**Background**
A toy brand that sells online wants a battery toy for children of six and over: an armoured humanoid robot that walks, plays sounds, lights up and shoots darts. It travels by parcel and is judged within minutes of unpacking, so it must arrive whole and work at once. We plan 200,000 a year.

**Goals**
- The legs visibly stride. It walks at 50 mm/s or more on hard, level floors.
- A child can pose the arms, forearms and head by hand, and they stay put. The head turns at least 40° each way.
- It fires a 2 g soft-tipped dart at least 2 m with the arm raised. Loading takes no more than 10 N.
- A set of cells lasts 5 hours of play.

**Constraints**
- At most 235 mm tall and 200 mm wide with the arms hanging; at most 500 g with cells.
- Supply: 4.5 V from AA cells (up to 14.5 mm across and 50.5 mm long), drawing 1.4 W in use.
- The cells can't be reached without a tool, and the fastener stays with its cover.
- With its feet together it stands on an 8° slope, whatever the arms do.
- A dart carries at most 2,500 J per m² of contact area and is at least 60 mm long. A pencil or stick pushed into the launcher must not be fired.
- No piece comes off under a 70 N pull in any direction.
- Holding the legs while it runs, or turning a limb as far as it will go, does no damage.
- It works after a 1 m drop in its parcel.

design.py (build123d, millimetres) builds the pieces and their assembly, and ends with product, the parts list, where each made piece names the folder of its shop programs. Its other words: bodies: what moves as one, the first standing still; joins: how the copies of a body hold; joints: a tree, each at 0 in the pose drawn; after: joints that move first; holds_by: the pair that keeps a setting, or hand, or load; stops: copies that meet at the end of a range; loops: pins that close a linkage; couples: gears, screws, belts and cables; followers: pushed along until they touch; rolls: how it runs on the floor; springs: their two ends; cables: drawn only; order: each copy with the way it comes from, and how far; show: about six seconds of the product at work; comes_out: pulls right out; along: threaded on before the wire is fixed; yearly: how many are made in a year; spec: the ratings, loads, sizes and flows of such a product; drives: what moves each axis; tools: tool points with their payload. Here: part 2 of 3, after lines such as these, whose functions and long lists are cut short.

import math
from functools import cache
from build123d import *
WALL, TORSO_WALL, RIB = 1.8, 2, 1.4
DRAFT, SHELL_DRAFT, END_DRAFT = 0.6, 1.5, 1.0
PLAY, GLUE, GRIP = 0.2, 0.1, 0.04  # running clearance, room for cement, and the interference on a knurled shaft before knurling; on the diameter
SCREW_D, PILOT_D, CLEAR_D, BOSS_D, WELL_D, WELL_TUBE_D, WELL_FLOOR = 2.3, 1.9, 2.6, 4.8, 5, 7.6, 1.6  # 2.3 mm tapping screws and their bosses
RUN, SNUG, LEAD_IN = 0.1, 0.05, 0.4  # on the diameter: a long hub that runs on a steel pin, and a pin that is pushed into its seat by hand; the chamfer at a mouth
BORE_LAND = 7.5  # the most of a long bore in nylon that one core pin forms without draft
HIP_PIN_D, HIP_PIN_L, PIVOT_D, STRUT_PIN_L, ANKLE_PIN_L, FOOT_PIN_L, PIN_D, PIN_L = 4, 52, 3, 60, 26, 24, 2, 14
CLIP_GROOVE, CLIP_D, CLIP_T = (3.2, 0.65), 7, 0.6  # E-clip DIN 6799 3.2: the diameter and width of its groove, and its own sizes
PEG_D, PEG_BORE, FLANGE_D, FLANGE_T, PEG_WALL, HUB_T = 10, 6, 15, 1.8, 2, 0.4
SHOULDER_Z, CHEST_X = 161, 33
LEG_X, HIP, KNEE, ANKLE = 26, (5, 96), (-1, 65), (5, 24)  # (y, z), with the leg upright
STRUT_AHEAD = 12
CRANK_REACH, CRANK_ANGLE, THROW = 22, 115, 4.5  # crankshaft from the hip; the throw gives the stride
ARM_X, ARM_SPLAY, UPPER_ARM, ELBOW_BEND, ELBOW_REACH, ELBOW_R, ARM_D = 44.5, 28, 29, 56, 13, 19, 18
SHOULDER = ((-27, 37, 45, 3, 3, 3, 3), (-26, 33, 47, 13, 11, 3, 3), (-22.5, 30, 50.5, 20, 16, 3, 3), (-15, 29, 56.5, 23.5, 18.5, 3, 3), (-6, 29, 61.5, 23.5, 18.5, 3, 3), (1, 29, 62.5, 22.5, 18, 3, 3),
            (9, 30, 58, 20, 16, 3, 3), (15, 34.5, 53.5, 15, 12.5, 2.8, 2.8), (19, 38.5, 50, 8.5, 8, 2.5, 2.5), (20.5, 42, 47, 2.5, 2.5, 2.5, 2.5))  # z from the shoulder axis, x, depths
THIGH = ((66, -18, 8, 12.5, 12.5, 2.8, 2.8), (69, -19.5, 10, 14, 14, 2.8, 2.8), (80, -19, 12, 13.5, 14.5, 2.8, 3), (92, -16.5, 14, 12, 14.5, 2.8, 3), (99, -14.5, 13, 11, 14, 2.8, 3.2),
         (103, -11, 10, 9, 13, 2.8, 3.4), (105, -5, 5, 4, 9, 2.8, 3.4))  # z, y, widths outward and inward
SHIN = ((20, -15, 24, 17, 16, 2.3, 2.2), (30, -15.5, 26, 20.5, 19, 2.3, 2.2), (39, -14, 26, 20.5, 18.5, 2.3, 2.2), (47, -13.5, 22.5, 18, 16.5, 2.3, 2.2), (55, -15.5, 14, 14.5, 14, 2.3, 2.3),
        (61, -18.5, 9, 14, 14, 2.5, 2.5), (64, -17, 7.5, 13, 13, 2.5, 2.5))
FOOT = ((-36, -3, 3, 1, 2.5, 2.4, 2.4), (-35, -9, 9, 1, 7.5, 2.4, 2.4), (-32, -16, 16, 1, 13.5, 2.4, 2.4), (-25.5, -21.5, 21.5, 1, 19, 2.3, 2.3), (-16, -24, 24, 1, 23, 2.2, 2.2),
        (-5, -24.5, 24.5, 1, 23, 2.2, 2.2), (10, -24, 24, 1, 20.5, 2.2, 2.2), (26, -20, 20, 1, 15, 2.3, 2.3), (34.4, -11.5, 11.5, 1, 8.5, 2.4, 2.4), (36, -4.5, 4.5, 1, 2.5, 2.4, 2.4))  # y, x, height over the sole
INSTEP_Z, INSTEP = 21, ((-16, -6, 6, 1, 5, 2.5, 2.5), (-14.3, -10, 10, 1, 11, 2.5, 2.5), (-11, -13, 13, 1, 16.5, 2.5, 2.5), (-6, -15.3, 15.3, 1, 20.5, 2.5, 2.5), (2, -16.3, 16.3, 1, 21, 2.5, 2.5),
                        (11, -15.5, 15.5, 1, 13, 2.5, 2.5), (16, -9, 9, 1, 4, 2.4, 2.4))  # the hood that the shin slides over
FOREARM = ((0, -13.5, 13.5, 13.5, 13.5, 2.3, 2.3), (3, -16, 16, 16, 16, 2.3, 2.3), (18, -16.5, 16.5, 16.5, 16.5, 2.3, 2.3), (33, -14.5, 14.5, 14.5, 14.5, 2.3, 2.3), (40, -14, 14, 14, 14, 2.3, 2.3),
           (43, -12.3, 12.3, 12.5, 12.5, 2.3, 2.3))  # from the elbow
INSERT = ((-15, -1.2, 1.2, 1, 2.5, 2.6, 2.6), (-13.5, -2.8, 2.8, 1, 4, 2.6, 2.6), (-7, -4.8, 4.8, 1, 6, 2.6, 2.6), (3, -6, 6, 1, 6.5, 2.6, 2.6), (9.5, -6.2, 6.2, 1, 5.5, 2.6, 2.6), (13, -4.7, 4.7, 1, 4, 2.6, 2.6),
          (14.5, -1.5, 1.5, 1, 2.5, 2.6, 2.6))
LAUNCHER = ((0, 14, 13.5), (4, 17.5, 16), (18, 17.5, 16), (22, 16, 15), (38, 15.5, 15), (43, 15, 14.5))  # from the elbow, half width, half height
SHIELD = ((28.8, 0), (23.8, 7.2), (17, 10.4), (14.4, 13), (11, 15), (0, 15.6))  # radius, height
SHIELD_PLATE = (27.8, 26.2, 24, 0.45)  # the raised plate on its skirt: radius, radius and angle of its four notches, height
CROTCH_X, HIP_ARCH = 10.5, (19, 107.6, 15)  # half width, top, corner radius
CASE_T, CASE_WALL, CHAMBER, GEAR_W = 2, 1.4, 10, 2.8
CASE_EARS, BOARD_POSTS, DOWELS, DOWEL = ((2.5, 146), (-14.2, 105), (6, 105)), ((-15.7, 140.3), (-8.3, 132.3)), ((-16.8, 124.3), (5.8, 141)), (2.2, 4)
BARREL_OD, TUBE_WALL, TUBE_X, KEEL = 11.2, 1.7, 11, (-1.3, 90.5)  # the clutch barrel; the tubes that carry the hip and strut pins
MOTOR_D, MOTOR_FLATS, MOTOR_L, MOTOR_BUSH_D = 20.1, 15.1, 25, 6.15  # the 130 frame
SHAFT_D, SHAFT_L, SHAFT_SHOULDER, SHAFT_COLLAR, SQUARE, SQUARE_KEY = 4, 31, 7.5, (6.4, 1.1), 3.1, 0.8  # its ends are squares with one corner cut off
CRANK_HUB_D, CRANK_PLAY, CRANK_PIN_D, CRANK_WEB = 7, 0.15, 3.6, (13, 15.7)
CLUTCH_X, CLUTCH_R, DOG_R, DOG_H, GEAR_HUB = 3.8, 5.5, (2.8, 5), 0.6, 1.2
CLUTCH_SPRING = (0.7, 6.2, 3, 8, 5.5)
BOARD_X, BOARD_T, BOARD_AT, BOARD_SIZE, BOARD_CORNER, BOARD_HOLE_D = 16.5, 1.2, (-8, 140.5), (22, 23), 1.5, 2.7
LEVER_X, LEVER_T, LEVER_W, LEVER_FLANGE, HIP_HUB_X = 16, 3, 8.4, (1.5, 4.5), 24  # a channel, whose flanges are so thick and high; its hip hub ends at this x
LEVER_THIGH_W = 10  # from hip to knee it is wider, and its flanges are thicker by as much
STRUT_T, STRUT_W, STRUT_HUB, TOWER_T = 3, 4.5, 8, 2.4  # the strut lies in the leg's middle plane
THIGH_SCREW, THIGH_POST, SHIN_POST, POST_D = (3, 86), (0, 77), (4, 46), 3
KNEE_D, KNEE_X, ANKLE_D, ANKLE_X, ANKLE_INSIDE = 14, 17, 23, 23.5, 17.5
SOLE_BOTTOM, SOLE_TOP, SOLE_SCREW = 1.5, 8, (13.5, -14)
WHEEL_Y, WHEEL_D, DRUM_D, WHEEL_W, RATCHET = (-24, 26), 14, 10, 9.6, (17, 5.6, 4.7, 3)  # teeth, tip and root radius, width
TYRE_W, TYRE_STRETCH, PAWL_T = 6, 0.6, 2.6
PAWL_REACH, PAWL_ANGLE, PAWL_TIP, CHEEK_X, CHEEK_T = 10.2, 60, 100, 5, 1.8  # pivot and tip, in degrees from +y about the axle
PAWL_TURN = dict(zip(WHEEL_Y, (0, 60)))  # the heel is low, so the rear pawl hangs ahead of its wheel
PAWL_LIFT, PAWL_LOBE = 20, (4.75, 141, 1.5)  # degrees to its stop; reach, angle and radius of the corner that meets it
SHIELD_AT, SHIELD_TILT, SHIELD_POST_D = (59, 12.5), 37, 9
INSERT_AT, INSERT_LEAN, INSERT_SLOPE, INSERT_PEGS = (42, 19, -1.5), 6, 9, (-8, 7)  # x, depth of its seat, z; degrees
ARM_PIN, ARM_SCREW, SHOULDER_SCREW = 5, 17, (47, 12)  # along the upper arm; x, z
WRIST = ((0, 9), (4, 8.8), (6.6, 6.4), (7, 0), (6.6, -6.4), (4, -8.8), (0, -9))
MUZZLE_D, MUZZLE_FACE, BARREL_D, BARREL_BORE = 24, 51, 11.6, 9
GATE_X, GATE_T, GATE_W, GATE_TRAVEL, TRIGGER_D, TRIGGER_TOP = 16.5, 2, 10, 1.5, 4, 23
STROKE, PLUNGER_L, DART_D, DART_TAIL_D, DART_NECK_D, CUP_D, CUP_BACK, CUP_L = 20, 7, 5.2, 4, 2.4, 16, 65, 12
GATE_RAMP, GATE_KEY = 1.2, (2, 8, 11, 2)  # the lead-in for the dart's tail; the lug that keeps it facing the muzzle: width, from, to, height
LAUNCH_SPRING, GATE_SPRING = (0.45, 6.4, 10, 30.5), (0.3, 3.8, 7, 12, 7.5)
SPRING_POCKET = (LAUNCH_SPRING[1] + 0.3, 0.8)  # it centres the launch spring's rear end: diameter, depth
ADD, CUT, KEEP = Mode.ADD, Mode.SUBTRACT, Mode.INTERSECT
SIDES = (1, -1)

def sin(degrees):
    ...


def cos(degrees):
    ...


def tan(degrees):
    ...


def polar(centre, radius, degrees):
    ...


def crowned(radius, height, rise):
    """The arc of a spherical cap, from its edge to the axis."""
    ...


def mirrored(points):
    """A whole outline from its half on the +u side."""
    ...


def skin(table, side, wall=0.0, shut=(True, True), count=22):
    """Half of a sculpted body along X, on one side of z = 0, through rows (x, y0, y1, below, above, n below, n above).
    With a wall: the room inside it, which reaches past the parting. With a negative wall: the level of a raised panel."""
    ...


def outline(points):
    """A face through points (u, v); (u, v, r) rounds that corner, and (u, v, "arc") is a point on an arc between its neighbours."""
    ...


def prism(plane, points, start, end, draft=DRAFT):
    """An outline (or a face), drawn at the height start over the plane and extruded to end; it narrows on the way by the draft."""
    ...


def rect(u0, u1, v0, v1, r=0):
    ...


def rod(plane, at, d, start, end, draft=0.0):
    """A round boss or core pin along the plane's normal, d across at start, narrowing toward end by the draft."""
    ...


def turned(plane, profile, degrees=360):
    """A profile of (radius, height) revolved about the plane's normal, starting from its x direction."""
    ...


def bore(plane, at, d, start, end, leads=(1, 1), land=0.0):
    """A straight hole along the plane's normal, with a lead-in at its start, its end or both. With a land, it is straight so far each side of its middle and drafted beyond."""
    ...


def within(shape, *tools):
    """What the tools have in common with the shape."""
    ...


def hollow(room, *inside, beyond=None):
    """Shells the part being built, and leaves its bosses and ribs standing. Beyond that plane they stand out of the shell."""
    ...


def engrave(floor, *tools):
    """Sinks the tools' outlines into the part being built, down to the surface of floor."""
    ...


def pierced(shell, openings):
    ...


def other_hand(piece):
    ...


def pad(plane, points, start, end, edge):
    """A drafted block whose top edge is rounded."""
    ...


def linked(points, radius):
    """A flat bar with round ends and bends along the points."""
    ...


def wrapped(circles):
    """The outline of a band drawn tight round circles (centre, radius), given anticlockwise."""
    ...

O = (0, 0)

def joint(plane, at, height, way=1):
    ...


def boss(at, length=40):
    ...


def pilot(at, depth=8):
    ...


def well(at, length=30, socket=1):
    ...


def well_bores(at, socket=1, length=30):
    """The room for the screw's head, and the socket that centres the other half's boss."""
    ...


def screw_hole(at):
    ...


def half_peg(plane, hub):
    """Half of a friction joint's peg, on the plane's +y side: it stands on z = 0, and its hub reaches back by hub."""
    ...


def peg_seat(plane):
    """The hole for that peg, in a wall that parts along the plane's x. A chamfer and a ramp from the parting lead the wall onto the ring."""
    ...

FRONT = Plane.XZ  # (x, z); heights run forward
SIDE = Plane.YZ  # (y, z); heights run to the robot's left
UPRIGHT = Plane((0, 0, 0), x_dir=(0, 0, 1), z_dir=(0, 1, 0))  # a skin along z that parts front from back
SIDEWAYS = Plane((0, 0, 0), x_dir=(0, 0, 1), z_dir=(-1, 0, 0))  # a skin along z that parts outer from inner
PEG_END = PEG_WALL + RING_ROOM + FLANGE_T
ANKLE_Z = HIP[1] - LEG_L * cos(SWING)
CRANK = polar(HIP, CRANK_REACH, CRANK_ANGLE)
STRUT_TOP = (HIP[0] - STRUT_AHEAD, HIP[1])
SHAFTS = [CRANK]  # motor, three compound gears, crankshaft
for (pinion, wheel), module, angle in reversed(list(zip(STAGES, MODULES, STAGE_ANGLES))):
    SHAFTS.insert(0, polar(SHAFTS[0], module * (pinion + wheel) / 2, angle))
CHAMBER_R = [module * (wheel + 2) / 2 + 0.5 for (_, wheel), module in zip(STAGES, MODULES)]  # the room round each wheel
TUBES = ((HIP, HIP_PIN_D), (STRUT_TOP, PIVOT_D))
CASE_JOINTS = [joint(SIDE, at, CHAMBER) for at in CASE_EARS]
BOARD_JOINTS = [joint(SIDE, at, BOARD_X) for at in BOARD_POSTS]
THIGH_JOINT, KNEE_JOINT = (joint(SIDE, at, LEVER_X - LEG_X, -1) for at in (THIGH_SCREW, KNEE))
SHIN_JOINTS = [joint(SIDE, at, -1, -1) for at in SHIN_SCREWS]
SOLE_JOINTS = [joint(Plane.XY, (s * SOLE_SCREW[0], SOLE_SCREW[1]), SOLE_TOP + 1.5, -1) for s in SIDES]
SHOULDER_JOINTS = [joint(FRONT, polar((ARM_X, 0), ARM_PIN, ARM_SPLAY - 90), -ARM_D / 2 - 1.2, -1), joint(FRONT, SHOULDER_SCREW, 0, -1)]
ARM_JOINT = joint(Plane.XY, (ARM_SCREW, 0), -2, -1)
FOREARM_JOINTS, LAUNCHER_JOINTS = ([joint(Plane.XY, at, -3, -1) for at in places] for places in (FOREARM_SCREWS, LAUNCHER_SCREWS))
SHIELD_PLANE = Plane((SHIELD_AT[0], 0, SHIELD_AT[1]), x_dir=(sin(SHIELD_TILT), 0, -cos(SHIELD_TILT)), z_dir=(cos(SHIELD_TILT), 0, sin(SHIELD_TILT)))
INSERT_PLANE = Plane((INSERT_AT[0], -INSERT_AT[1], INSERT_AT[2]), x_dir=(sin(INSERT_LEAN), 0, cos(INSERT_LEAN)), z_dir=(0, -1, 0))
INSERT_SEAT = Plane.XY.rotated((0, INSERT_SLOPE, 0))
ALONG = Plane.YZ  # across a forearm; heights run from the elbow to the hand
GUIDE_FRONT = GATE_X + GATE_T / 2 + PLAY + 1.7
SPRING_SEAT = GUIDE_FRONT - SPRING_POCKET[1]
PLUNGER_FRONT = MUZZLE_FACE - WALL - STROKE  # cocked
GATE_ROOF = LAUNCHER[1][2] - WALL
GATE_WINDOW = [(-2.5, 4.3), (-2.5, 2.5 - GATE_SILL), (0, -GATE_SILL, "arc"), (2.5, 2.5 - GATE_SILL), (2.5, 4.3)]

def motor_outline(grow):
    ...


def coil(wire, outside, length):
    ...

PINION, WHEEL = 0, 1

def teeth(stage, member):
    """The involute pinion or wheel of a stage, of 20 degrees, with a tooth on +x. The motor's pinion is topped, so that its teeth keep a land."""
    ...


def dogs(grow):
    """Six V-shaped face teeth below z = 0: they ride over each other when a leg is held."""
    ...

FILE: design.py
@cache
def make_output_gear():
    """It turns and slides on the round middle of the crankshaft; the clutch spring presses its grooves on the clutch hub."""
    with BuildPart() as part:
        extrude(teeth(3, WHEEL), -GEAR_W)
        add(rod(Plane.XY, O, CLUTCH_SPRING[1] + 0.8, -GEAR_W, -GEAR_W - GEAR_HUB))
        add(dogs(SNUG), mode=CUT)
        add(bore(Plane.XY, O, SHAFT_D + RUN, 0, -GEAR_W - GEAR_HUB, (1, 0)), mode=CUT)
    return part.part


CLUTCH_T = SHAFT_SHOULDER - SHAFT_COLLAR[1] - CLUTCH_X
CLUTCH_SEAT = CLUTCH_X - GEAR_W - GEAR_HUB - CLUTCH_SPRING[4]  # the face of the E-clip that the spring bears on


@cache
def make_clutch_hub():
    """Pressed on the crankshaft's knurl, up to its collar."""
    with BuildPart() as part:
        add(rod(Plane.XY, O, 2 * CLUTCH_R, 0, CLUTCH_T))
        add(dogs(0))
        add(bore(Plane.XY, O, SHAFT_D - GRIP / 2, 0, CLUTCH_T, (0, 1)), mode=CUT)
    return part.part


@cache
def make_clutch_spring():
    return coil(*CLUTCH_SPRING[:2], CLUTCH_SPRING[4])


def keyed_square(across, way=1):
    """A square on its corners; the corner toward the crank pin is cut off, so that a crank goes on in one position only."""
    corner = across / math.sqrt(2)
    return [(way * u, way * v) for u, v in ((corner - SQUARE_KEY, -SQUARE_KEY), (corner - SQUARE_KEY, SQUARE_KEY), (0, corner), (-corner, 0), (0, -corner))]


SHAFT_PROFILE = [(0, -SHAFT_L / 2), (SHAFT_D / 2 - 0.9, -SHAFT_L / 2), (SHAFT_D / 2, 1 - SHAFT_L / 2), *rect(SHAFT_D / 2, SHAFT_COLLAR[0] / 2, SHAFT_SHOULDER - SHAFT_COLLAR[1], SHAFT_SHOULDER),
                 (SHAFT_D / 2, SHAFT_L / 2 - 1), (SHAFT_D / 2 - 0.9, SHAFT_L / 2), (0, SHAFT_L / 2)]


def clip_groove(face, way):
    """For an E-clip whose loaded side is at face; the groove's wall that bears it lies that way. Gives its two walls."""
    return sorted((face + way * CLIP_T, face + way * (CLIP_T - CLIP_GROOVE[1])))


def groove_ring(low, high):
    return turned(Plane.XY, rect(CLIP_GROOVE[0] / 2, CLIP_D, low, high))


@cache
def make_crankshaft():
    """Its collar and an E-clip take the clutch spring's force between them. The cranks are pressed on its keyed ends, 180 degrees apart, up to the shoulders."""
    with BuildPart() as part:
        add(rod(Plane.XY, O, SHAFT_COLLAR[0] + 1, -SHAFT_SHOULDER, SHAFT_SHOULDER))
        add([prism(Plane.XY, keyed_square(SQUARE, s), s * SHAFT_SHOULDER, s * SHAFT_L / 2, 0) for s in SIDES])
        add(turned(Plane.XY, SHAFT_PROFILE), mode=KEEP)
        add(groove_ring(*clip_groove(CLUTCH_SEAT, -1)), mode=CUT)
    return part.part


@cache
def make_crank():
    """Its hub is the crankshaft's journal; its pin runs in the slot of a leg lever."""
    with BuildPart() as part:
        add(rod(Plane.XY, O, CRANK_HUB_D, SHAFT_SHOULDER, CRANK_WEB[0]))
        add(prism(Plane.XY, wrapped([(O, 4.6), ((THROW, 0), 2.6)]), *CRANK_WEB, 0))
        add(rod(Plane.XY, (THROW, 0), CRANK_PIN_D, CRANK_WEB[1], LEVER_X + LEVER_T + 0.4))
        ends = part.edges().sort_by(Axis.Z)
        chamfer([ends[0], ends[-1]], LEAD_IN)
        add(prism(Plane.XY, keyed_square(SQUARE - GRIP), 0, 20, 0) & rod(Plane.XY, O, SHAFT_D - GRIP, 0, 20), mode=CUT)
    return part.part


def case_outline(wall):
    motor, first, second, third, crank = SHAFTS
    radii = [radius + wall for radius in CHAMBER_R]
    return wrapped([(crank, radii[3]), (third, radii[2]), (motor, 4 + wall), (first, radii[0]), (second, radii[1])])


def case_ears(radius):
    """The boss of each screw and of the rear dowel, faired into the wall toward the nearest shaft."""
    def toward(at, shaft):
        return [a + (b - a) * 4 / math.dist(at, shaft) for a, b in zip(at, shaft)]
    return [wrapped([(at, radius), (toward(at, min(SHAFTS, key=lambda shaft: math.dist(at, shaft))), radius)]) for at in (*CASE_EARS, DOWELS[1])]


def pin_seats(start, end):
    return [bore(SIDE, at, PIN_D + SNUG, start, end, (1, 0)) for at in SHAFTS[1:4]]


def dowel(at, d, length):
    """A taper dowel of the lid with a chamfered tip, or its hole."""
    tip = d / 2 - (length - LEAD_IN) * tan(END_DRAFT)
    return turned(joint(SIDE, at, CHAMBER, -1), [(0, 0), (d / 2, 0), (tip, length - LEAD_IN), (tip - LEAD_IN, length), (0, length)])


@cache
def gear_case_shell():
    """The tub: outside it stand the motor's sleeve, the clutch barrel, and a webbed tail with the tubes for the hip and strut pins."""
    tail = wrapped([(KEEL, 1.5), (HIP, 4.2), (CRANK, 12), (STRUT_TOP, 3.8)])
    webs = ((HIP, STRUT_TOP), (HIP, CRANK), (STRUT_TOP, CRANK), (KEEL, (KEEL[0], HIP[1])))
    with BuildPart() as part:
        add(prism(SIDE, case_outline(CASE_WALL), -CASE_T, CHAMBER))
        add([prism(SIDE, ear, -CASE_T, CHAMBER) for ear in case_ears(BOSS_D / 2 + 0.2)])
        add(prism(SIDE, tail, -CASE_T, 0, 0))
        add(prism(SIDE, motor_outline(WALL), -CASE_T, -14))
        add(rod(SIDE, CRANK, BARREL_OD, -CASE_T, -CHAMBER - CASE_T - 0.6, DRAFT))
        add([rod(SIDE, at, 4.6, -CASE_T, -CASE_T - 1.2) for at in SHAFTS[2:4]])
        for s in SIDES:
            root = min(0, s * CASE_T)
            add([rod(SIDE, at, d + 2 * TUBE_WALL + 0.2, root, s * TUBE_X, END_DRAFT) for at, d in TUBES])
            add([prism(SIDE, linked(web, 0.85), root, s * (CROTCH_X - RIB - PLAY)) for web in webs])
        add(prism(SIDE, case_outline(-0.1), 0, CHAMBER + 1, -DRAFT), mode=CUT)
        add(rod(SIDE, DOWELS[0], DOWEL[0] + 2.6, 0, CHAMBER, END_DRAFT))
        add(prism(SIDE, motor_outline(PLAY / 2), -CASE_T, -15, -DRAFT), mode=CUT)
        add(rod(SIDE, CRANK, CLIP_D + 1, -CHAMBER - 0.4, 1, -DRAFT), mode=CUT)
        add([*(pilot(at, CHAMBER) for at in CASE_JOINTS), *(dowel(at, DOWEL[0] + RUN + SNUG, CHAMBER) for at in DOWELS)], mode=CUT)
        add([rod(SIDE, at, DOWEL[0] + 1.5 * LEAD_IN, CHAMBER, CHAMBER - LEAD_IN, 40) for at in DOWELS], mode=CUT)
        add([bore(SIDE, at, d + play, -TUBE_X, TUBE_X, land=BORE_LAND) for (at, d), play in zip(TUBES, (RUN, SNUG))], mode=CUT)  # the hardened hip pin has the wider seat
    return part.part


def gear_case_openings():
    return [*pin_seats(0, -CASE_T - 0.1), rod(SIDE, SHAFTS[0], MOTOR_BUSH_D + 0.1, 1, -CASE_T - 1), rod(SIDE, CRANK, CRANK_HUB_D + CRANK_PLAY, -CHAMBER + 1, -CHAMBER - 4)]


@cache
def make_gear_case():
    return pierced(gear_case_shell(), gear_case_openings())


@cache
def make_gear_lid():
    """Its two dowels enter the case before the gear pins meet their seats."""
    with BuildPart() as part:
        add(prism(SIDE, case_outline(CASE_WALL - 0.1), CHAMBER, CHAMBER + CASE_T, 0))
        add([prism(SIDE, ear, CHAMBER, CHAMBER + CASE_T, 0) for ear in case_ears(BOSS_D / 2 + 0.1)])
        add([dowel(at, *DOWEL) for at in DOWELS])
        add([rod(SIDE, at, 4.6, CHAMBER + CASE_T, CHAMBER + CASE_T + 1.2) for at in SHAFTS[1:4]])
        add(rod(SIDE, CRANK, CRANK_HUB_D + 3, CHAMBER + CASE_T, CHAMBER + CASE_T + 0.6))
        add([rod(at, O, BOSS_D, 0, CHAMBER + 1 - BOARD_X, -DRAFT) for at in BOARD_JOINTS])
        add([*pin_seats(CHAMBER, CHAMBER + CASE_T + 0.1), rod(SIDE, CRANK, CRANK_HUB_D + CRANK_PLAY, CHAMBER - 1, 20)], mode=CUT)
        add([*(rod(at, O, CLEAR_D, -1, 3) for at in CASE_JOINTS), *(pilot(at, 5.5) for at in BOARD_JOINTS)], mode=CUT)
    return part.part


BOARD_HOLES = [(y - BOARD_AT[0], z - BOARD_AT[1]) for y, z in BOARD_POSTS]


@cache
def make_board():
    with BuildPart() as part:
        with BuildSketch():
            RectangleRounded(*BOARD_SIZE, BOARD_CORNER)
            with Locations(BOARD_HOLES):
                Circle(BOARD_HOLE_D / 2, mode=CUT)
        extrude(amount=BOARD_T)
    return part.part


HIP_CLIP_X = HIP_HUB_X + RUN
HIP_PIN_PROFILE = [(0, -HIP_PIN_L / 2), *((HIP_PIN_D / 2 - cut, s * (HIP_PIN_L / 2 - back)) for s in (-1, 1) for cut, back in ((0.5, 0), (0, 0.6))[::-s]), (0, HIP_PIN_L / 2)]


@cache
def make_hip_pin():
    """One hardened axle through the gear case and both legs, with an E-clip outside each lever's hub."""
    with BuildPart() as part:
        add(turned(Plane.XY, HIP_PIN_PROFILE))
        add([groove_ring(*clip_groove(s * HIP_CLIP_X, s)) for s in SIDES], mode=CUT)
    return part.part


# ---------------------------------------------------------------- legs, drawn for the left and about its own middle

SPINE = (HIP, THIGH_SCREW, THIGH_POST, KNEE, (0, 57), SHIN_POST, ANKLE)
LEVER_IN, LEVER_OUT = LEVER_X - LEG_X, LEVER_X + LEVER_T - LEG_X
HIP_HUB = (TUBE_X + RUN - LEG_X, HIP_HUB_X - LEG_X)
OUTER, INNER = 1, -1


@cache
def make_left_leg_lever():
    """The leg's backbone: the crank works in its slot, thigh and shin are clamped in its channel, and long hubs guide it at hip and ankle."""
    slot = [polar(HIP, CRANK_REACH + way * (THROW + 0.3), CRANK_ANGLE) for way in (-1, 1)]
    flange, top = LEVER_FLANGE[0], LEVER_OUT + LEVER_FLANGE[1]
    bars = [linked(SPINE[:SPINE.index(KNEE) + 1], LEVER_THIGH_W / 2), linked(SPINE, LEVER_W / 2)]
    with BuildPart() as part:
        with BuildSketch(SIDE.offset(LEVER_IN)):
            add(outline(wrapped([(HIP, LEVER_THIGH_W / 2), (slot[1], 4)])))
            add(bars)
            add(linked(slot, (CRANK_PIN_D + PLAY) / 2), mode=CUT)
            for places, d in (((THIGH_SCREW, KNEE), CLEAR_D), ((THIGH_POST, SHIN_POST), POST_D + 0.1)):
                with Locations(places):
                    Circle(d / 2, mode=CUT)
        extrude(amount=LEVER_T)
        add([prism(SIDE, bar, LEVER_OUT, top) for bar in bars])
        add(prism(SIDE, linked(SPINE, LEVER_W / 2 - flange + 0.1), LEVER_OUT, top + 1, -DRAFT), mode=CUT)
        add([rod(SIDE, HIP, HIP_PIN_D + 3.9, root, end, DRAFT) for root, end in zip((LEVER_IN, LEVER_OUT), HIP_HUB)])
        add(rod(SIDE, ANKLE, PIVOT_D + 3.9, LEVER_OUT, -LEVER_IN, DRAFT))
        add([bore(SIDE, HIP, HIP_PIN_D + RUN, *HIP_HUB, (1, 0)), bore(SIDE, ANKLE, PIVOT_D + RUN, LEVER_IN, -LEVER_IN, land=BORE_LAND)], mode=CUT)
    return part.part


def make_right_leg_lever():
    return other_hand(make_left_leg_lever())


@cache
def make_strut():
    """Parallel to the lever, it keeps the sole level; it is cranked round the shin's screw, and has a hub at each end."""
    top, bottom = ((y - STRUT_AHEAD, z) for y, z in (HIP, ANKLE))
    with BuildPart() as part:
        with BuildSketch():
            add(linked((top, (top[0], 61), (-1.9, 52), (-1.9, 41), bottom), STRUT_W / 2))
            with Locations(top, bottom):
                Circle(PIVOT_D / 2 + 1.6)
        extrude(amount=STRUT_T / 2, both=True)
        add([rod(Plane.XY, at, PIVOT_D + 3.2, s * STRUT_T / 2, s * STRUT_HUB / 2, DRAFT) for at in (top, bottom) for s in SIDES])
        add([bore(Plane.XY, at, PIVOT_D + RUN, -STRUT_HUB / 2, STRUT_HUB / 2) for at in (top, bottom)], mode=CUT)
    return part.part


def strut_way(half, bottom, top):
    """The slot by which the strut passes the knee."""
    y = STRUT_TOP[0]
    return prism(SIDE, rect(y - STRUT_W / 2 - 0.6, y + STRUT_W / 2 + 1, bottom, top), -half, half * (STRUT_T / 2 + 0.6))


def lever_fixing(half, screw, post):
    """The boss and the post that clamp the lever between the halves: what is added, and what is bored."""
    if half == OUTER:
        return [rod(SIDE, at, BOSS_D, LEVER_OUT, 25, -DRAFT) for at in ((screw.origin.Y, screw.origin.Z), post)] + [rod(SIDE, post, POST_D, LEVER_OUT, LEVER_IN - 1.5, DRAFT)], [pilot(screw.offset(-LEVER_T), 14)]
    return [well(screw, 12, 0), rod(SIDE, post, POST_D + 2.6, LEVER_IN, -25, -DRAFT)], [*well_bores(screw, 0), rod(SIDE, post, POST_D + 0.1, LEVER_IN + 1, LEVER_IN - 1.9)]


def leg_skin(table, half, wall=0.0):
    return SIDEWAYS * skin(table, -half, wall)


@cache
def thigh_shell(half):
    fixing, bores = lever_fixing(half, THIGH_JOINT, THIGH_POST)
    with BuildPart() as part:
        add(leg_skin(THIGH, half))
        room = leg_skin(THIGH, half, WALL)
        if half == OUTER:  # the long plate on the flank
            plate = wrapped([((0.5, 79), 5), ((3, 96), 5.5)])
            add(pad(SIDE, wrapped([((0.3, 79.5), 7.8), ((2.5, 93), 7.2)]), 8, 14.2, 2))  # the swell that it rises from
            add(pad(SIDE, plate, 3, 15.5, 1.2))
            add(turned(Plane((15.5, 0.5, 79), z_dir=(1, 0, 0)), [(1.8, 0.1), (2.3, -0.5), (2.8, 0.1)]), mode=CUT)
            room = room.fuse(prism(SIDE, wrapped([((0.5, 79), 3.2), ((3, 96), 3.7)]), 3, 13.2, 2))
            # a rib stands at the end of the strut pin
            fixing.append(prism(SIDE, rect(STRUT_TOP[0] - 0.6, STRUT_TOP[0] + 0.8, HIP[1] - 3.5, HIP[1] + 3.5), STRUT_PIN_L / 2 + PLAY - LEG_X, 25, -DRAFT))
        hollow(room, *fixing, beyond=SIDE.reverse() if half == OUTER else None)
        add(bores, mode=CUT)
    return part.part


def thigh_openings(half):
    (y, z), r = KNEE, KNEE_D / 2 + 0.6
    knee = prism(SIDE, [(y - r, z - 1), (y - r, z), (y, z + r, "arc"), (y + r, z), (y + r, z - 1)], -half, half * 17)
    if half == OUTER:
        return [knee, strut_way(half, 60, 71)]
    # the window at the hip passes the lever's arm, both pins, and the tool that sets the E-clip
    return [knee, strut_way(half, 60, 71), screw_hole(THIGH_JOINT), prism(SIDE, rect(-9.1, 10.5, 90.5, 110, 2), 1, -20)]


def joint_cap(half, at, d, reach, start=0.0):
    """The bevelled round cover on a knee or ankle, with its ring and button."""
    r = d / 2
    return turned(Plane((0, *at), z_dir=(half, 0, 0)), [(0, start), (r + 0.3, start), (r, reach - 0.12 * d), (0.74 * r, reach), (0.58 * r, reach), (0.53 * r, reach - 0.5), (0.48 * r, reach - 0.1), (0, reach + 0.1)])


def ankle_notches(half):
    """Six lines part the bevel of the ankle's cover into facets."""
    r, plane = ANKLE_D / 2, Plane((0, *ANKLE), z_dir=(half, 0, 0), x_dir=(0, 0, 1))
    notch = [(0.78 * r, ANKLE_X + 0.1), (0.78 * r, ANKLE_X - 0.75), (r + 0.4, ANKLE_X - 0.12 * ANKLE_D - 0.7), (r + 0.4, ANKLE_X + 0.1)]
    return [plane * prism(FRONT, notch, -0.3, 0.3, 0).rotate(Axis.Z, 30 + 60 * k) for k in range(6)]


@cache
def shin_shell(half):
    fixing, bores = lever_fixing(half, KNEE_JOINT, SHIN_POST)
    seams = [[(-22, z + 1), (0, z, "arc"), (28, z + 4), (28, z + 4.8), (0, z + 0.8, "arc"), (-22, z + 1.8)] for z in (41, 50.8)]
    with BuildPart() as part:
        add(leg_skin(SHIN, half))
        engrave(leg_skin(SHIN, half, 0.4), *(prism(SIDE, seam, -half, half * 22, -DRAFT) for seam in seams))
        add([joint_cap(half, KNEE, KNEE_D, KNEE_X), joint_cap(half, ANKLE, ANKLE_D, ANKLE_X)])
        add(ankle_notches(half), mode=CUT)
        room = leg_skin(SHIN, half, WALL).fuse(*(rod(SIDE, at, d - 2 * WALL + 0.4, -half * 0.3, half * (reach - 2.3), 1.2) for at, d, reach in ((KNEE, KNEE_D, KNEE_X), (ANKLE, ANKLE_D, ANKLE_X))))
        if half == OUTER:
            hollow(room, *fixing, *(boss(at, 25) for at in SHIN_JOINTS), beyond=SIDE.reverse())
            add([*bores, *(pilot(at, 8) for at in SHIN_JOINTS)], mode=CUT)
        else:
            hollow(room, *fixing, *map(well, SHIN_JOINTS))
            add([*bores, *(tool for at in SHIN_JOINTS for tool in well_bores(at))], mode=CUT)
    return part.part


def shin_openings(half):
    """The skirt's edge rises over the instep, and clears the foot through the whole swing."""
    skirt = prism(SIDE, [(-25, 41.5), (-14, 38.2), (-5, 31.8), (5, 30), (30, 29), (30, 5), (-25, 5)], -half, half * ANKLE_INSIDE)
    if half == OUTER:
        return [skirt, strut_way(half, 59.2, 75)]
    return [skirt, strut_way(half, 59.2, 75), *map(screw_hole, (KNEE_JOINT, *SHIN_JOINTS)), prism(SIDE, rect(-8.6, 7.5, 59.5, 75), 1, LEVER_IN - 0.4)]


@cache
def make_left_outer_thigh():
    return pierced(thigh_shell(OUTER), thigh_openings(OUTER))


@cache
def make_left_inner_thigh():
    return pierced(thigh_shell(INNER), thigh_openings(INNER))


@cache
def make_left_outer_shin():
    return pierced(shin_shell(OUTER), shin_openings(OUTER))


@cache
def make_left_inner_shin():
    return pierced(shin_shell(INNER), shin_openings(INNER))


def make_right_outer_thigh():
    return other_hand(make_left_outer_thigh())


def make_right_inner_thigh():
    return other_hand(make_left_inner_thigh())


def make_right_outer_shin():
    return other_hand(make_left_outer_shin())


def make_right_inner_shin():
    return other_hand(make_left_inner_shin())

# ---------------------------------------------------------------- feet, the same left and right; z = 0 is the floor

ON_SOLE = Plane((0, 0, SOLE_TOP), x_dir=(0, 1, 0), z_dir=(0, 0, 1))
STRUT_FOOT = (ANKLE[0] - STRUT_AHEAD, ANKLE_Z)


def ankle_recess(grow):
    r, (y, z) = ANKLE_D / 2 + 0.7 + grow, (ANKLE[0], ANKLE_Z)
    shape = [(y - r - 2, z + 20), (y - r, z), (y, z - r, "arc"), (y + r, z), (y + r + 2, z + 20)]
    x = ANKLE_INSIDE - 0.5 - grow
    return [prism(SIDE, shape, 0, s * 30, 0) & prism(FRONT, [(s * x, z - 15), (s * (x - 0.7), z + 20), (s * 30, z + 20), (s * 30, z - 15)], -30, 30, 0) for s in SIDES]


def pawl_pivot(y):
    return polar((y, WHEEL_D / 2), PAWL_REACH, PAWL_ANGLE + PAWL_TURN[y])


def pawl_stop(wheel_y):
    """A rib over a pawl, which keeps it from tumbling over when the robot is turned upside down."""
    reach, angle, radius = PAWL_LOBE
    y, z = polar(pawl_pivot(wheel_y), reach, angle + PAWL_TURN[wheel_y] - PAWL_LIFT)
    return prism(Plane.XY, rect(-CHEEK_X - 0.5, PAWL_T - WHEEL_W / 2 - 0.4, y - RIB / 2, y + RIB / 2), z + radius, 35, -DRAFT)


def bearing_wall(y, gap, root):
    """A cheek of the sole or a rib of the foot, from the height root to the stepped line where they meet: over the axle, then over the pawl's journal."""
    (py, pz), low = pawl_pivot(y), (WHEEL_D + PIN_D) / 2 + gap
    k = math.copysign(1, py - y)
    step, high = py - k * (2.5 + 4 * gap), pz + PIN_D / 2 + gap
    return [(y - k * 3.4, root), (y - k * 3, low), (step, low), (step + k * 0.15, high), (py + k * 2.4, high), (py + k * 2.7, root)]


def cheeks(points, inside, start=SOLE_BOTTOM + 1, end=32, thick=CHEEK_T + 0.2):
    """Two drafted walls, one each side of the foot's middle."""
    return [prism(SIDE, points, 0, s * 14, 0) & prism(Plane.XY, rect(*sorted((s * inside, s * (inside + thick))), -40, 40), start, end, 0.5) for s in SIDES]


@cache
def foot_shell():
    strap = mirrored([(5.5, -31.5), (7, -26), (13, -22.5), (18, -18), (19.8, -14), (22.5, -10.5), (23.3, -6.5), (24.2, -5.5), (24.1, 2), (22.3, 1), (20.5, -5.5), (17, -9.5), (13.5, -14), (6, -18.5)])
    instep = ON_SOLE.offset(INSTEP_Z - SOLE_TOP)
    holders = [wall for y in WHEEL_Y for wall in cheeks(bearing_wall(y, 0.1, 35), CHEEK_X, 35, SOLE_TOP, 1.6)]  # these ribs hold axles and pawls in their slots
    with BuildPart() as part:
        add(ON_SOLE * skin(FOOT, 1))
        creases = [linked([(s * x, y) for x, y in ((19.8, -19), (18.3, -25.5), (13.5, -31.3))], 0.3) for s in SIDES]  # each side of the toe cap
        engrave(ON_SOLE * skin(FOOT, 1, 0.35), *(prism(Plane.XY, crease, SOLE_TOP + 1, 30, -DRAFT) for crease in creases))
        add(instep * skin(INSTEP, 1))
        add(within(ON_SOLE * skin(FOOT, 1, -0.6), prism(Plane.XY, strap, SOLE_TOP + 2, 40)))
        add(pad(Plane.XY, rect(-6, 6, -19.5, -12, 1), 26, 34.2, 0.8))  # tongue
        add(ankle_recess(0), mode=CUT)
        room = (ON_SOLE * skin(FOOT, 1, WALL)).fuse(instep * skin(INSTEP, 1, WALL), prism(Plane.XY, rect(-4.5, 4.5, -18, -12, 1), 26, 32)).cut(*ankle_recess(WALL))
        hollow(room, *map(boss, SOLE_JOINTS), *holders, *map(pawl_stop, WHEEL_Y))
        add([pilot(at, 10) for at in SOLE_JOINTS], mode=CUT)
    return part.part


def foot_openings():
    return [prism(Plane.XY, mirrored([(10.5, -8.8, 1), (10.5, 17.5, 1), (6.75, 17.5, 1), (6.75, 14.4)]), 18, 45)]


@cache
def make_foot():
    return pierced(foot_shell(), foot_openings())


def sole_body(wall):
    """The foot's own outline, rounded in toward the floor."""
    rim = (ON_SOLE * skin(FOOT, 1)).faces().sort_by(Axis.Z)[0].outer_wire()
    middle, width, length = (FOOT[0][0] + FOOT[-1][0]) / 2, 2 * max(r[2] for r in FOOT), FOOT[-1][0] - FOOT[0][0]
    points = [rim.position_at(k / 36) for k in range(36)]
    levels = ((SOLE_TOP + 0.3 * bool(wall), 0), (SOLE_TOP - 2, 0.4), (SOLE_BOTTOM + 2.2 + wall / 2, 1.5), (SOLE_BOTTOM + wall, 4 - wall / 2))
    return Solid.make_loft([Wire([Edge.make_spline([Vector(p.X * (1 - 2 * (wall + d) / width), middle + (p.Y - middle) * (1 - 2 * (wall + d) / length), z) for p in points], periodic=True)]) for z, d in levels])


# The towers for the lever's and the strut's pin: the pin's place, and half the length of the hub between them
TOWERS = (((ANKLE[0], ANKLE_Z), -LEVER_IN), (STRUT_FOOT, STRUT_HUB / 2))


def sole_bores():
    """The pins are pushed through both towers by hand, and the foot's side walls keep them in."""
    return [bore(SIDE, at, PIVOT_D + SNUG, -half - TOWER_T, half + TOWER_T - 0.2, (0, 1)) for at, half in TOWERS]


@cache
def sole_shell():
    """Wheels."""
    floor, r, end = SOLE_BOTTOM + 1, (PIN_D + PLAY) / 2, PIN_L / 2 + PLAY

    def tower(y, z):
        return [(y - 5, floor), (y + 5, floor), (y + 3.5, z), (y, z + 3.5, "arc"), (y - 3.5, z)]
    with BuildPart() as part:
        add(sole_body(0))
        hollow(sole_body(WALL))
        add([wall for y in WHEEL_Y for wall in cheeks(bearing_wall(y, 0, floor), CHEEK_X - 0.1)])
        add([prism(Plane.XY, rect(*sorted((s * (end - 1), s * (end + 1.3))), y - 2.3, y + 2.3), floor, SOLE_TOP - 0.2) for y in WHEEL_Y for s in SIDES])  # these shut the axles' slots
        add([prism(SIDE, [(y - r - 0.03, z + 2), (y - r, z), (y, z - r, "arc"), (y + r, z), (y + r + 0.03, z + 2)], -end, end, 0) for y0 in WHEEL_Y for y, z in ((y0, WHEEL_D / 2), pawl_pivot(y0))], mode=CUT)
        for (y, z), half in TOWERS:  # a web ties each pair
            add(cheeks(tower(y, z), half - SNUG, thick=TOWER_T))
            add(prism(Plane.XY, rect(-half - 1, half + 1, y - WALL / 2, y + WALL / 2), floor, z - 5.5))
        add([rod(at, O, WELL_TUBE_D, -1, SOLE_TOP - SOLE_BOTTOM + 1, -DRAFT) for at in SOLE_JOINTS])
        add([tool for at in SOLE_JOINTS for tool in well_bores(at)], mode=CUT)
    return part.part


def sole_openings():
    return [*map(screw_hole, SOLE_JOINTS), *(prism(Plane.XY, rect(0.15 - CHEEK_X, CHEEK_X - 0.15, y - 7.4, y + 7.4), SOLE_TOP - 1, 0, -DRAFT) for y in WHEEL_Y)]


@cache
def make_sole():
    return pierced(sole_shell(), [*sole_openings(), *sole_bores()])


@cache
def make_wheel():
    """A drum for the tyre beside a ratchet, whose steep flanks meet the pawl when it tries to roll back."""
    count, tip, root, width = RATCHET
    with BuildPart() as part:
        with BuildSketch(Plane.XY.offset(-WHEEL_W / 2)):
            add(outline([p for k in range(count) for p in (polar(O, root, PAWL_TIP + 3 + 360 * k / count), polar(O, tip, PAWL_TIP + 3 + 360 * k / count), polar(O, tip, PAWL_TIP + 6 + 360 * k / count))]))
        extrude(amount=width)
        add(rod(Plane.XY, O, DRUM_D, width - WHEEL_W / 2, WHEEL_W / 2))
        chamfer(part.edges().sort_by(Axis.Z)[-1], 0.3)
        add(turned(Plane.XY.offset(WHEEL_W / 2), [(2.3, 1), (2.45, -6.5), (3.45, -6.5), (3.6, 1)]), mode=CUT)
        Cylinder((PIN_D + 0.15) / 2, 20, mode=CUT)
    return part.part


@cache
def make_tyre():
    """Drawn as moulded; it is stretched onto the drum."""
    hole = (DRUM_D - TYRE_STRETCH) / 2
    with BuildPart() as part:
        add(turned(Plane.XY, [(hole, 0), (WHEEL_D / 2, 0, 0.5), (WHEEL_D / 2, TYRE_W, 0.5), (hole, TYRE_W)]))
    return part.part


@cache
def make_pawl():
    """The weight of its lobe lays its tip in the ratchet."""
    axle, (_, tip, root, _) = polar(O, PAWL_REACH, PAWL_ANGLE + 180), RATCHET
    blade = [polar(axle, root + 0.17, PAWL_TIP), polar(axle, tip + 0.55, PAWL_TIP - 22), (0.2, -1.5), (-0.6, 1.5), (-3.2, 4.8, PAWL_LOBE[2]), (-7.6, 3, 1.5), polar(axle, tip + 0.9, PAWL_TIP + 1)]
    with BuildPart() as part:
        add([rod(Plane.XY, O, 3.8, PAWL_T - WHEEL_W / 2, s * WHEEL_W / 2, DRAFT) for s in SIDES])
        Cylinder(PIN_D / 2, PIN_L)
        add(prism(Plane.XY, blade, -WHEEL_W / 2, PAWL_T - WHEEL_W / 2, 0))
    return part.part

# ---------------------------------------------------------------- arms; a shoulder is drawn for the left, about its axis

def insert_skin(wall):
    return skin(INSERT, 1, wall)


def insert_pocket(grow, depth):
    """The teardrop recess in the shoulder's front."""
    edge = [(x - grow * (x == INSERT[0][0]) + grow * (x == INSERT[-1][0]), y1 + grow) for x, _, y1, *_ in INSERT]
    seat = INSERT_PLANE * Pos(0, 0, -depth) * INSERT_SEAT.location
    with BuildSketch() as face:
        with BuildLine():
            Spline(*edge, *((x, -y) for x, y in reversed(edge)), periodic=True)
        make_face()
    floor = seat * face.face()
    return Solid.make_loft([floor.outer_wire(), (seat * Pos(-12 * tan(INSERT_SLOPE), 0, 12) * scale(face.face(), 1.06, mode=Mode.PRIVATE)).faces()[0].outer_wire()])


def post_radius(height):
    """The post on which a shield is cemented."""
    return SHIELD_POST_D / 2 - height * tan(DRAFT)


def insert_peg(plane, u, grow, past):
    """A taper peg of the insert, or its hole."""
    return rod(plane, (u, 0), 2.7 + grow, 9, -3.3 - past - u * tan(INSERT_SLOPE), DRAFT)


@cache
def shoulder_shell(side):
    """Front (-1) or back (1), with half of the peg and half of the shield's post."""
    def inner_face(x):
        return prism(Plane.XY, [(x, 0), (x + 30 * tan(DRAFT), 30), (20, 30), (20, -30), (x + 30 * tan(DRAFT), -30)], -40, 30, 0)
    peg = Plane((CHEST_X, 0, 0), x_dir=(0, 0, side), z_dir=(-1, 0, 0))
    post = Plane(SHIELD_PLANE.origin, x_dir=SHIELD_PLANE.x_dir * side, z_dir=SHIELD_PLANE.z_dir)
    with BuildPart() as part:
        add(UPRIGHT * skin(SHOULDER, side))
        add(inner_face(CHEST_X + HUB_T), mode=CUT)
        add([half_peg(peg, 1.2), turned(post, [(0, -6), (post_radius(-6), -6), (post_radius(7.5), 7.5), (post_radius(8) - 0.5, 8), (0, 8.1)], 180)])
        room = UPRIGHT * skin(SHOULDER, side, WALL) - inner_face(CHEST_X + HUB_T + WALL)
        if side < 0:
            add(insert_pocket(PLAY, 0), mode=CUT)
            pin, screw = SHOULDER_JOINTS
            sockets = [rod(INSERT_PLANE, (u, 0), 5.2, -5 - u * tan(INSERT_SLOPE), 3, -DRAFT) for u in INSERT_PEGS]
            hollow(room - insert_pocket(WALL + PLAY, WALL), boss(pin), boss(screw), prism(pin, rect(-0.6, 4.5, -0.6, 0.6), -ARM_D - 1.5, -40, -DRAFT), *sockets, beyond=FRONT.reverse())
            add([pilot(pin, 20), pilot(screw, 10), *(insert_peg(INSERT_PLANE, u, GLUE, 0.5) for u in INSERT_PEGS)], mode=CUT)
        else:
            hollow(room, *map(well, SHOULDER_JOINTS), beyond=FRONT)
            add([tool for at in SHOULDER_JOINTS for tool in well_bores(at)], mode=CUT)
    return part.part


UPPER_ARM_PLANE = Plane((ARM_X, 0, 0), z_dir=(sin(ARM_SPLAY), 0, -cos(ARM_SPLAY)))


def shoulder_openings(side):
    tools = [rod(UPPER_ARM_PLANE, O, ARM_D + 2 * PLAY, 8.5, 40), rod(Pos(0, -1, 0) * UPPER_ARM_PLANE, O, ARM_D, 14, 40), rod(SIDE, O, PEG_BORE / 2, CHEST_X - PEG_END - 1, CHEST_X + 3)]
    return tools if side < 0 else [*tools, *map(screw_hole, SHOULDER_JOINTS)]


@cache
def make_left_shoulder_front():
    return pierced(shoulder_shell(-1), shoulder_openings(-1))


@cache
def make_left_shoulder_back():
    return pierced(shoulder_shell(1), shoulder_openings(1))


def make_right_shoulder_front():
    return other_hand(make_left_shoulder_front())


def make_right_shoulder_back():
    return other_hand(make_left_shoulder_back())


@cache
def make_shoulder_insert():
    """A black teardrop with three studs; two pegs are cemented into the shoulder."""
    with BuildPart() as part:
        add(INSERT_SEAT * insert_skin(0))
        for u, r, top in ((5.5, 3, 7.3), (0, 2.6, 7.6), (-5.2, 2, 7.2)):
            add(turned(joint(INSERT_SEAT, (u, 0), top), [(0, -2.6), (r + 0.6, -2.6), *crowned(r, -0.9, 0.9)]))
        hollow(INSERT_SEAT * insert_skin(WALL), *(insert_peg(Plane.XY, u, 0, 0) for u in INSERT_PEGS), beyond=INSERT_SEAT.reverse())
    return part.part


@cache
def make_shield():
    """A dome on a skirt, whose raised plate is notched in four places."""
    rim, skirt, step, dome, crown, top = SHIELD
    edge, notch, angle, rise = SHIELD_PLATE
    under = [(0, top[1] - WALL), (crown[0] - 0.5, crown[1] - WALL), (dome[0] - 1.1, dome[1] - 1.4, "arc"), (step[0] - 0.7, step[1] - 1.5), (skirt[0] - 1, skirt[1] - 1.1, "arc"), (rim[0] - 1.7, 0)]
    plate = [point for k in range(0, 360, 90) for r, first, last in ((notch, k - angle / 2, k + angle / 2), (edge, k + angle / 2 + 4, k + 86 - angle / 2))
             for point in (polar(O, r, first), (*polar(O, r, (first + last) / 2), "arc"), polar(O, r, last))]
    with BuildPart() as part:
        add(turned(Plane.XY, [(0, -1), (rim[0], -1), rim, (*skirt, "arc"), step, (*dome, "arc"), *crowned(*crown, top[1] - crown[1])]))
        add(within(turned(Plane.XY, [(0, 0), (rim[0] + rise, 0), (skirt[0] + 0.7 * rise, skirt[1] + 0.7 * rise, "arc"), (step[0] - 1, step[1] + rise), (0, step[1])]), prism(Plane.XY, plate, 0.5, 12, 2)))
        ribs = [prism(Plane.XY, rect(SHIELD_POST_D / 2 + 1, 26, -0.55, 0.55), 3.5, 16, -DRAFT).rotate(Axis.Z, 90 * k) for k in range(4)]
        hollow(turned(Plane.XY, [*under, (rim[0] - 1.6, -2), (0, -2)]), rod(Plane.XY, O, SHIELD_POST_D + 3.2, -0.5, 16, -DRAFT), *ribs)
        add(turned(Plane.XY, [(0, -1), ((SHIELD_POST_D + 1.4) / 2, -1), (post_radius(0) + GLUE / 2, 0), (post_radius(8.2) + GLUE / 2, 8.2), (3.5, 8.2), (3.4, top[1] - WALL), (0, top[1] - WALL)]), mode=CUT)
    return part.part


BEND_START = UPPER_ARM - ELBOW_R * tan(ELBOW_BEND / 2)
FOREARM_AT = polar((UPPER_ARM, 0), ELBOW_REACH, ELBOW_BEND)


def bent_tube(d, side, inset_):
    """Half of the upper arm: down along x, then bent toward y."""
    def half_disc(plane):
        return plane * outline([(-d / 2, 0), (0, side * d / 2, "arc"), (d / 2, 0)])
    bend_end = Plane((*polar((BEND_START, ELBOW_R), ELBOW_R, ELBOW_BEND - 90), 0), x_dir=(-sin(ELBOW_BEND), cos(ELBOW_BEND), 0), z_dir=(cos(ELBOW_BEND), sin(ELBOW_BEND), 0))
    start = half_disc(SIDE.offset(BEND_START))
    last = ELBOW_REACH - (UPPER_ARM - BEND_START) - HUB_T - inset_
    tube = Solid.extrude(start, (inset_ - BEND_START, 0, 0)).fuse(Solid.revolve(start, ELBOW_BEND, Axis((BEND_START, ELBOW_R, 0), (0, 0, 1))), Solid.extrude(half_disc(bend_end), bend_end.z_dir * last))
    top = Plane((inset_ + 0.2, 0, 0), z_dir=(cos(END_DRAFT), 0, -side * sin(END_DRAFT)))
    end = Plane(bend_end.origin + bend_end.z_dir * (last - 0.02), z_dir=bend_end.z_dir * -cos(END_DRAFT) - Vector(0, 0, side * sin(END_DRAFT)))
    return tube.split(top).split(end)


ELBOW_PEG = Plane((*FOREARM_AT, 0), x_dir=(-sin(ELBOW_BEND), cos(ELBOW_BEND), 0), z_dir=(cos(ELBOW_BEND), sin(ELBOW_BEND), 0))


@cache
def upper_arm_shell(side):
    with BuildPart() as part:
        add(bent_tube(ARM_D, side, 0))
        add(half_peg(ELBOW_PEG if side > 0 else Plane(ELBOW_PEG.origin, x_dir=-ELBOW_PEG.x_dir, z_dir=ELBOW_PEG.z_dir), 1.2))
        hollow(bent_tube(ARM_D - 2 * WALL, side, WALL), well(ARM_JOINT) if side < 0 else boss(ARM_JOINT), beyond=Plane.XY.reverse() if side > 0 else None)
        add(well_bores(ARM_JOINT) if side < 0 else pilot(ARM_JOINT), mode=CUT)
    return part.part


def upper_arm_openings(side):
    """The shoulder's long boss passes through the cross hole."""
    tools = [rod(FRONT, (ARM_PIN, 0), BOSS_D + 0.5, -12, 12), rod(ELBOW_PEG, O, PEG_BORE, -3, PEG_END + 1)]
    return [*tools, screw_hole(ARM_JOINT)] if side < 0 else tools


@cache
def make_upper_arm_cover():
    return pierced(upper_arm_shell(-1), upper_arm_openings(-1))


@cache
def make_upper_arm_base():
    return pierced(upper_arm_shell(1), upper_arm_openings(1))


def elbow_seat(side):
    """Thickens a forearm's rear wall to what the friction joint takes."""
    return prism(Plane.XY, rect(-1, PEG_WALL - 0.05, -9, 9), 0, side * 20, -DRAFT)


def wrist(grow, start, end, draft=0.0):
    return prism(ALONG, mirrored([(y + grow * (y > 0), z + grow * ((z > 0) - (z < 0))) for y, z in WRIST]), start, end, draft)


def screwed(part_side, room, joints, *inside):
    """Shells a forearm half: bosses in the upper one, screw wells in the lower."""
    hollow(room, *map(boss if part_side > 0 else well, joints), *inside, beyond=Plane.XY.reverse() if part_side > 0 else None)
    add([pilot(at, 11) for at in joints] if part_side > 0 else [tool for at in joints for tool in well_bores(at)], mode=CUT)


@cache
def forearm_shell(side):
    grooves = [[(x + lean, -20), (x + lean + 1, -20), (x - lean + 1, 20), (x - lean, 20)] for x, lean in ((17, 4), (34, 0))]
    with BuildPart() as part:
        add(skin(FOREARM, side))
        engrave(skin(FOREARM, side, 0.45), *(prism(Plane.XY, groove, -side, side * 20, -DRAFT) for groove in grooves))
        add(within(skin(FOREARM, side, -1.2), prism(Plane.XY, [(4, 12.5), (29, 11), (32, 20), (4, 20)], 0, side * 20)))  # the guard along its back
        screwed(side, skin(FOREARM, side, WALL), FOREARM_JOINTS, elbow_seat(side))
    return part.part


def forearm_openings(side):
    length = FOREARM[-1][0]
    return [peg_seat(ALONG), wrist(0.15, length - 3, length + 2), *(map(screw_hole, FOREARM_JOINTS) if side < 0 else ())]


@cache
def make_forearm_top():
    return pierced(forearm_shell(1), forearm_openings(1))


@cache
def make_forearm_bottom():
    return pierced(forearm_shell(-1), forearm_openings(-1))


PALM = Plane.XZ  # (along the hand, across the fingers); heights run to the palm


def fist_core():
    return wrist(-1.4, -6, 11, DRAFT)


def finger_joints():
    return [prism(SIDE, rect(y - 0.5, y + 0.5, -14, 14), 13.8, 19, -DRAFT) for y in (-3.2, 3.2)]


@cache
def fist_shell():
    """Closed, with the thumb laid over the fingers; x = 0 is the wrist."""
    fingers = ((-8.2, 14.3), (-2.8, 15.4), (2.8, 15.8), (8.2, 15))  # middle, reach
    with BuildPart() as part:
        add([pad(PALM, rect(0.2, 13.4, -11, 11, 4), 0, depth, 3) for depth in (8.6, -9)])
        for z, reach in fingers:
            add([pad(PALM, rect(9.4, reach, z - 2.5, z + 2.5, 2), 0, depth * (1 - abs(z) / 100), 1.7) for depth in (9.8, -10)])
        add([pad(PALM, rect(4, 8.6, z - 2.1, z + 2.1, 1.2), 3, 10 - abs(z) / 10, 0.8) for z, _ in fingers[:2]])  # finger tips
        add(pad(PALM, [(1.5, 8.5, 1.2), (1.5, 5, 1.2), (4.8, 4.5, 1), (5, 0.5, 1.2), (8.7, 0.5, 1.2), (8.7, 8, 1.2), (6.5, 10, 1.2)], 3, 10.3, 0.7))  # thumb
        add(pad(PALM, rect(3, 8.5, -7, 7, 2), -6, -9.8, 0.6))  # plate on the back of the hand
        add(wrist(0, -3.6, 3))
        add([prism(PALM, rect(-3.6, -2, -5, 5), 0, depth) for depth in (8.8, -8.8)])  # tabs behind the forearm's wall
    return part.part


@cache
def make_fist():
    return pierced(fist_shell(), [fist_core(), *finger_joints()])


# ---------------------------------------------------------------- launcher; x runs from the elbow to the muzzle

def octagon(side, wall):
    """Half of the launcher's faceted body, or the room in it."""
    wires, length = [], LAUNCHER[-1][0]
    for x, half, high in LAUNCHER:
        end = (x == 0) - (x == length)
        half, high, past = half - wall * 1.05, high - wall * 1.05, 0.3 * bool(wall)
        points = mirrored([(half, -past), (half - 0.4, 0.42 * high), (0.5 * half, high)])
        wires.append(Wire.make_polygon([(x + end * (wall + z * tan(END_DRAFT)), y, side * z) for y, z in points]))
    return Solid.make_loft(wires, ruled=True)


def gate_guides(side):
    """Two channels that the release gate slides in; their front walls seat the barrel, and the launch spring in a pocket."""
    a, b, half = GATE_X - GATE_T / 2 - PLAY, GATE_X + GATE_T / 2 + PLAY, GATE_W / 2 + PLAY
    channel = ((a - 1.2, 2.4), (a, 2.4), (a, half), (b, half), (b, 2.4), (GUIDE_FRONT, 2.4), (GUIDE_FRONT, half + 1.2), (a - 1.2, half + 1.2))
    pocket = rod(ALONG, O, SPRING_POCKET[0], SPRING_SEAT, GUIDE_FRONT + 1)
    return [prism(Plane.XY, [(x, s * y) for x, y in channel], 0, side * 18, -0.5) - pocket for s in SIDES]


@cache
def launcher_shell(side):
    flat, height = Plane.XY, LAUNCHER[1][2]
    with BuildPart() as part:
        add(octagon(side, 0))
        engrave(octagon(side, 0.5), prism(flat, [(24, -20), (25, -20), (25, -9), (27, -5), (27, 5), (25, 9), (25, 20), (24, 20), (24, 8.8), (26, 4.8), (26, -4.8), (24, -8.8)], -side, side * 20, -DRAFT))
        for s in SIDES:
            def block(x0, x1, y0, y1, top, edge):
                return pad(flat, rect(x0, x1, *sorted((s * y0, s * y1)), edge + 0.5), 0, side * top, edge)
            add([block(19, 28, 13, 18.8, 4.5, 0.8), block(33, 42.6, 12, 18, 4, 0.8), block(27, 34, 13, 17, 2.8, 0.8)])  # fins along the flanks
            add([block(6, 9.5, 9, 14.5, 14, 0.8), block(9, 15, 10, 13.8, 14.3, 1.2), block(15.8, 20, 10, 13.8, 14, 1.2)])  # rams on the bevels
            add([block(28.5, 40, 9.5, 12, 12.8, 0.6), block(8, 17, 14.5, 18, 8, 0.8)])
        if side > 0:  # the hood round the release peg, and the plaque
            add(pad(flat, [(1.5, -7.5, 1.2), (22.5, -6, 1.2), (22.5, 6, 1.2), (1.5, 7.5, 1.2)], 10, height + 1.6, 0.6))
            add(prism(flat, [(8, -5), (GATE_X, -3.6), (GATE_X + 3.6, 0, "arc"), (GATE_X, 3.6), (8, 5)], height, height + 3, -5), mode=CUT)
            add(pad(flat, [(29, -2.5, 1), (38, -6, 1), (40, -5, 1), (40, 5, 1), (38, 6, 1), (29, 2.5, 1)], 10, height - 0.2, 0.4))
        else:
            add([pad(flat, rect(x, x + 2, -6, 6, 0.9), -10, -height - 0.9, 0.4) for x in (6, 10, 14)] + [pad(flat, [(30, -3, 1), (40, -5.5, 1), (40, 5.5, 1), (30, 3, 1)], -10, -height + 0.2, 0.4)])
        cradle = prism(flat, rect(32, 33.2, -9, 9), 0, side * 20, -DRAFT) - rod(ALONG, O, BARREL_D + 0.5, 30, 36)
        # the barb rests in this rib, so that it can neither slip off the gate nor follow it down
        barb_rest = prism(flat, rect(GATE_X - 3.5, GATE_X - 2.3, -4, 4), 0, side * 20, -DRAFT) - rod(ALONG, O, DART_TAIL_D + 2 * PLAY, GATE_X - 5, GATE_X)
        spigot = [rod(flat, (GATE_X, 0), 2.8, 2 - GATE_ROOF, -16)] if side < 0 else []
        screwed(side, octagon(side, WALL), LAUNCHER_JOINTS, elbow_seat(side), *gate_guides(side), cradle, barb_rest, *spigot)
        add(prism(flat, rect(MUZZLE_BACK - PLAY, MUZZLE_BACK + 1.5 + PLAY, -16.2, 16.2), -side, side * 2.2, 0), mode=CUT)  # pockets for the muzzle's keys
    return part.part


MUZZLE_BACK = LAUNCHER[-1][0] - 3.6


def launcher_openings(side):
    length = LAUNCHER[-1][0]
    tools = [peg_seat(ALONG), rod(ALONG, O, MUZZLE_D + 2 * PLAY, length - 2.5, length + 2)]
    return [*tools, rod(Plane.XY, (GATE_X, 0), TRIGGER_D + 0.5, GATE_ROOF - 1, GATE_ROOF + 3)] if side > 0 else [*tools, *map(screw_hole, LAUNCHER_JOINTS)]


@cache
def make_launcher_top():
    return pierced(launcher_shell(1), launcher_openings(1))


@cache
def make_launcher_bottom():
    return pierced(launcher_shell(-1), launcher_openings(-1))


@cache
def muzzle_shell():
    """The black nose with the barrel behind it."""
    r, face, back = MUZZLE_D / 2, MUZZLE_FACE, MUZZLE_BACK
    with BuildPart() as part:
        add(turned(Plane.XY, [(0, face), (4.2, face), (4.6, face - 0.8), (8.8, face - 0.8), (9.1, face - 0.1), (10, face - 0.1), (10.3, face - 1.6), (r - 0.6, face - 2, 0.8), (r, back + 4), (r + 0.05, back), (r - WALL, back),
                              (r - WALL - 0.6, face - 3.5), (8.5, face - 2.4), (BARREL_D / 2 + 0.15, face - 2.4), (BARREL_D / 2 - 0.1, GUIDE_FRONT + 0.1), (BARREL_BORE / 2 + 0.27, GUIDE_FRONT + 0.1),
                              (BARREL_BORE / 2, face - WALL), (0, face - WALL)]))
        with BuildSketch(Plane.XY.offset(face - 1)):  # a triangle of ribs on the face
            with PolarLocations(4.6, 3, -90):
                Rectangle(1, 16)
        extrude(amount=0.8)
        with Locations(Plane.XY.offset(face - 0.8)), PolarLocations(7, 3, -90):
            Cylinder(1, 1.2, mode=CUT)
        add([prism(Plane.XY, rect(*sorted((s * (r - 1), s * 16)), -2, 2), back, back + 1.5, 0) for s in SIDES])
    return part.part


def muzzle_openings():
    return [rod(Plane.XY, O, DART_D + 0.5, MUZZLE_FACE - 3, MUZZLE_FACE + 1)]


@cache
def make_muzzle():
    return pierced(muzzle_shell(), muzzle_openings())


@cache
def make_plunger():
    """A sleeve between the spring and the dart's shoulder, captive in the barrel; z = 0 is its front."""
    r, hole, pocket = BARREL_BORE / 2 - 0.15, DART_TAIL_D / 2 + 0.15, LAUNCH_SPRING[1] / 2 + 0.1
    with BuildPart() as part:
        add(turned(Plane.XY, [(hole, 0), (r - 0.4, 0), (r - 0.06, -0.4), (r, -PLUNGER_L), (pocket + 0.06, -PLUNGER_L), (pocket, -WALL), (hole + 0.4, -WALL), (hole, 0.7 - WALL)]))
    return part.part


@cache
def make_launch_spring():
    return coil(*LAUNCH_SPRING[:2], PLUNGER_FRONT - WALL - SPRING_SEAT)


@cache
def make_gate_spring():
    return coil(*GATE_SPRING[:2], GATE_SPRING[4])


def gate_ramp():
    """The funnel on the window's front, which leads the dart's tail over the sill."""
    return prism(Plane.XY, GATE_WINDOW, GATE_T / 2 - GATE_RAMP, GATE_T / 2, -45)
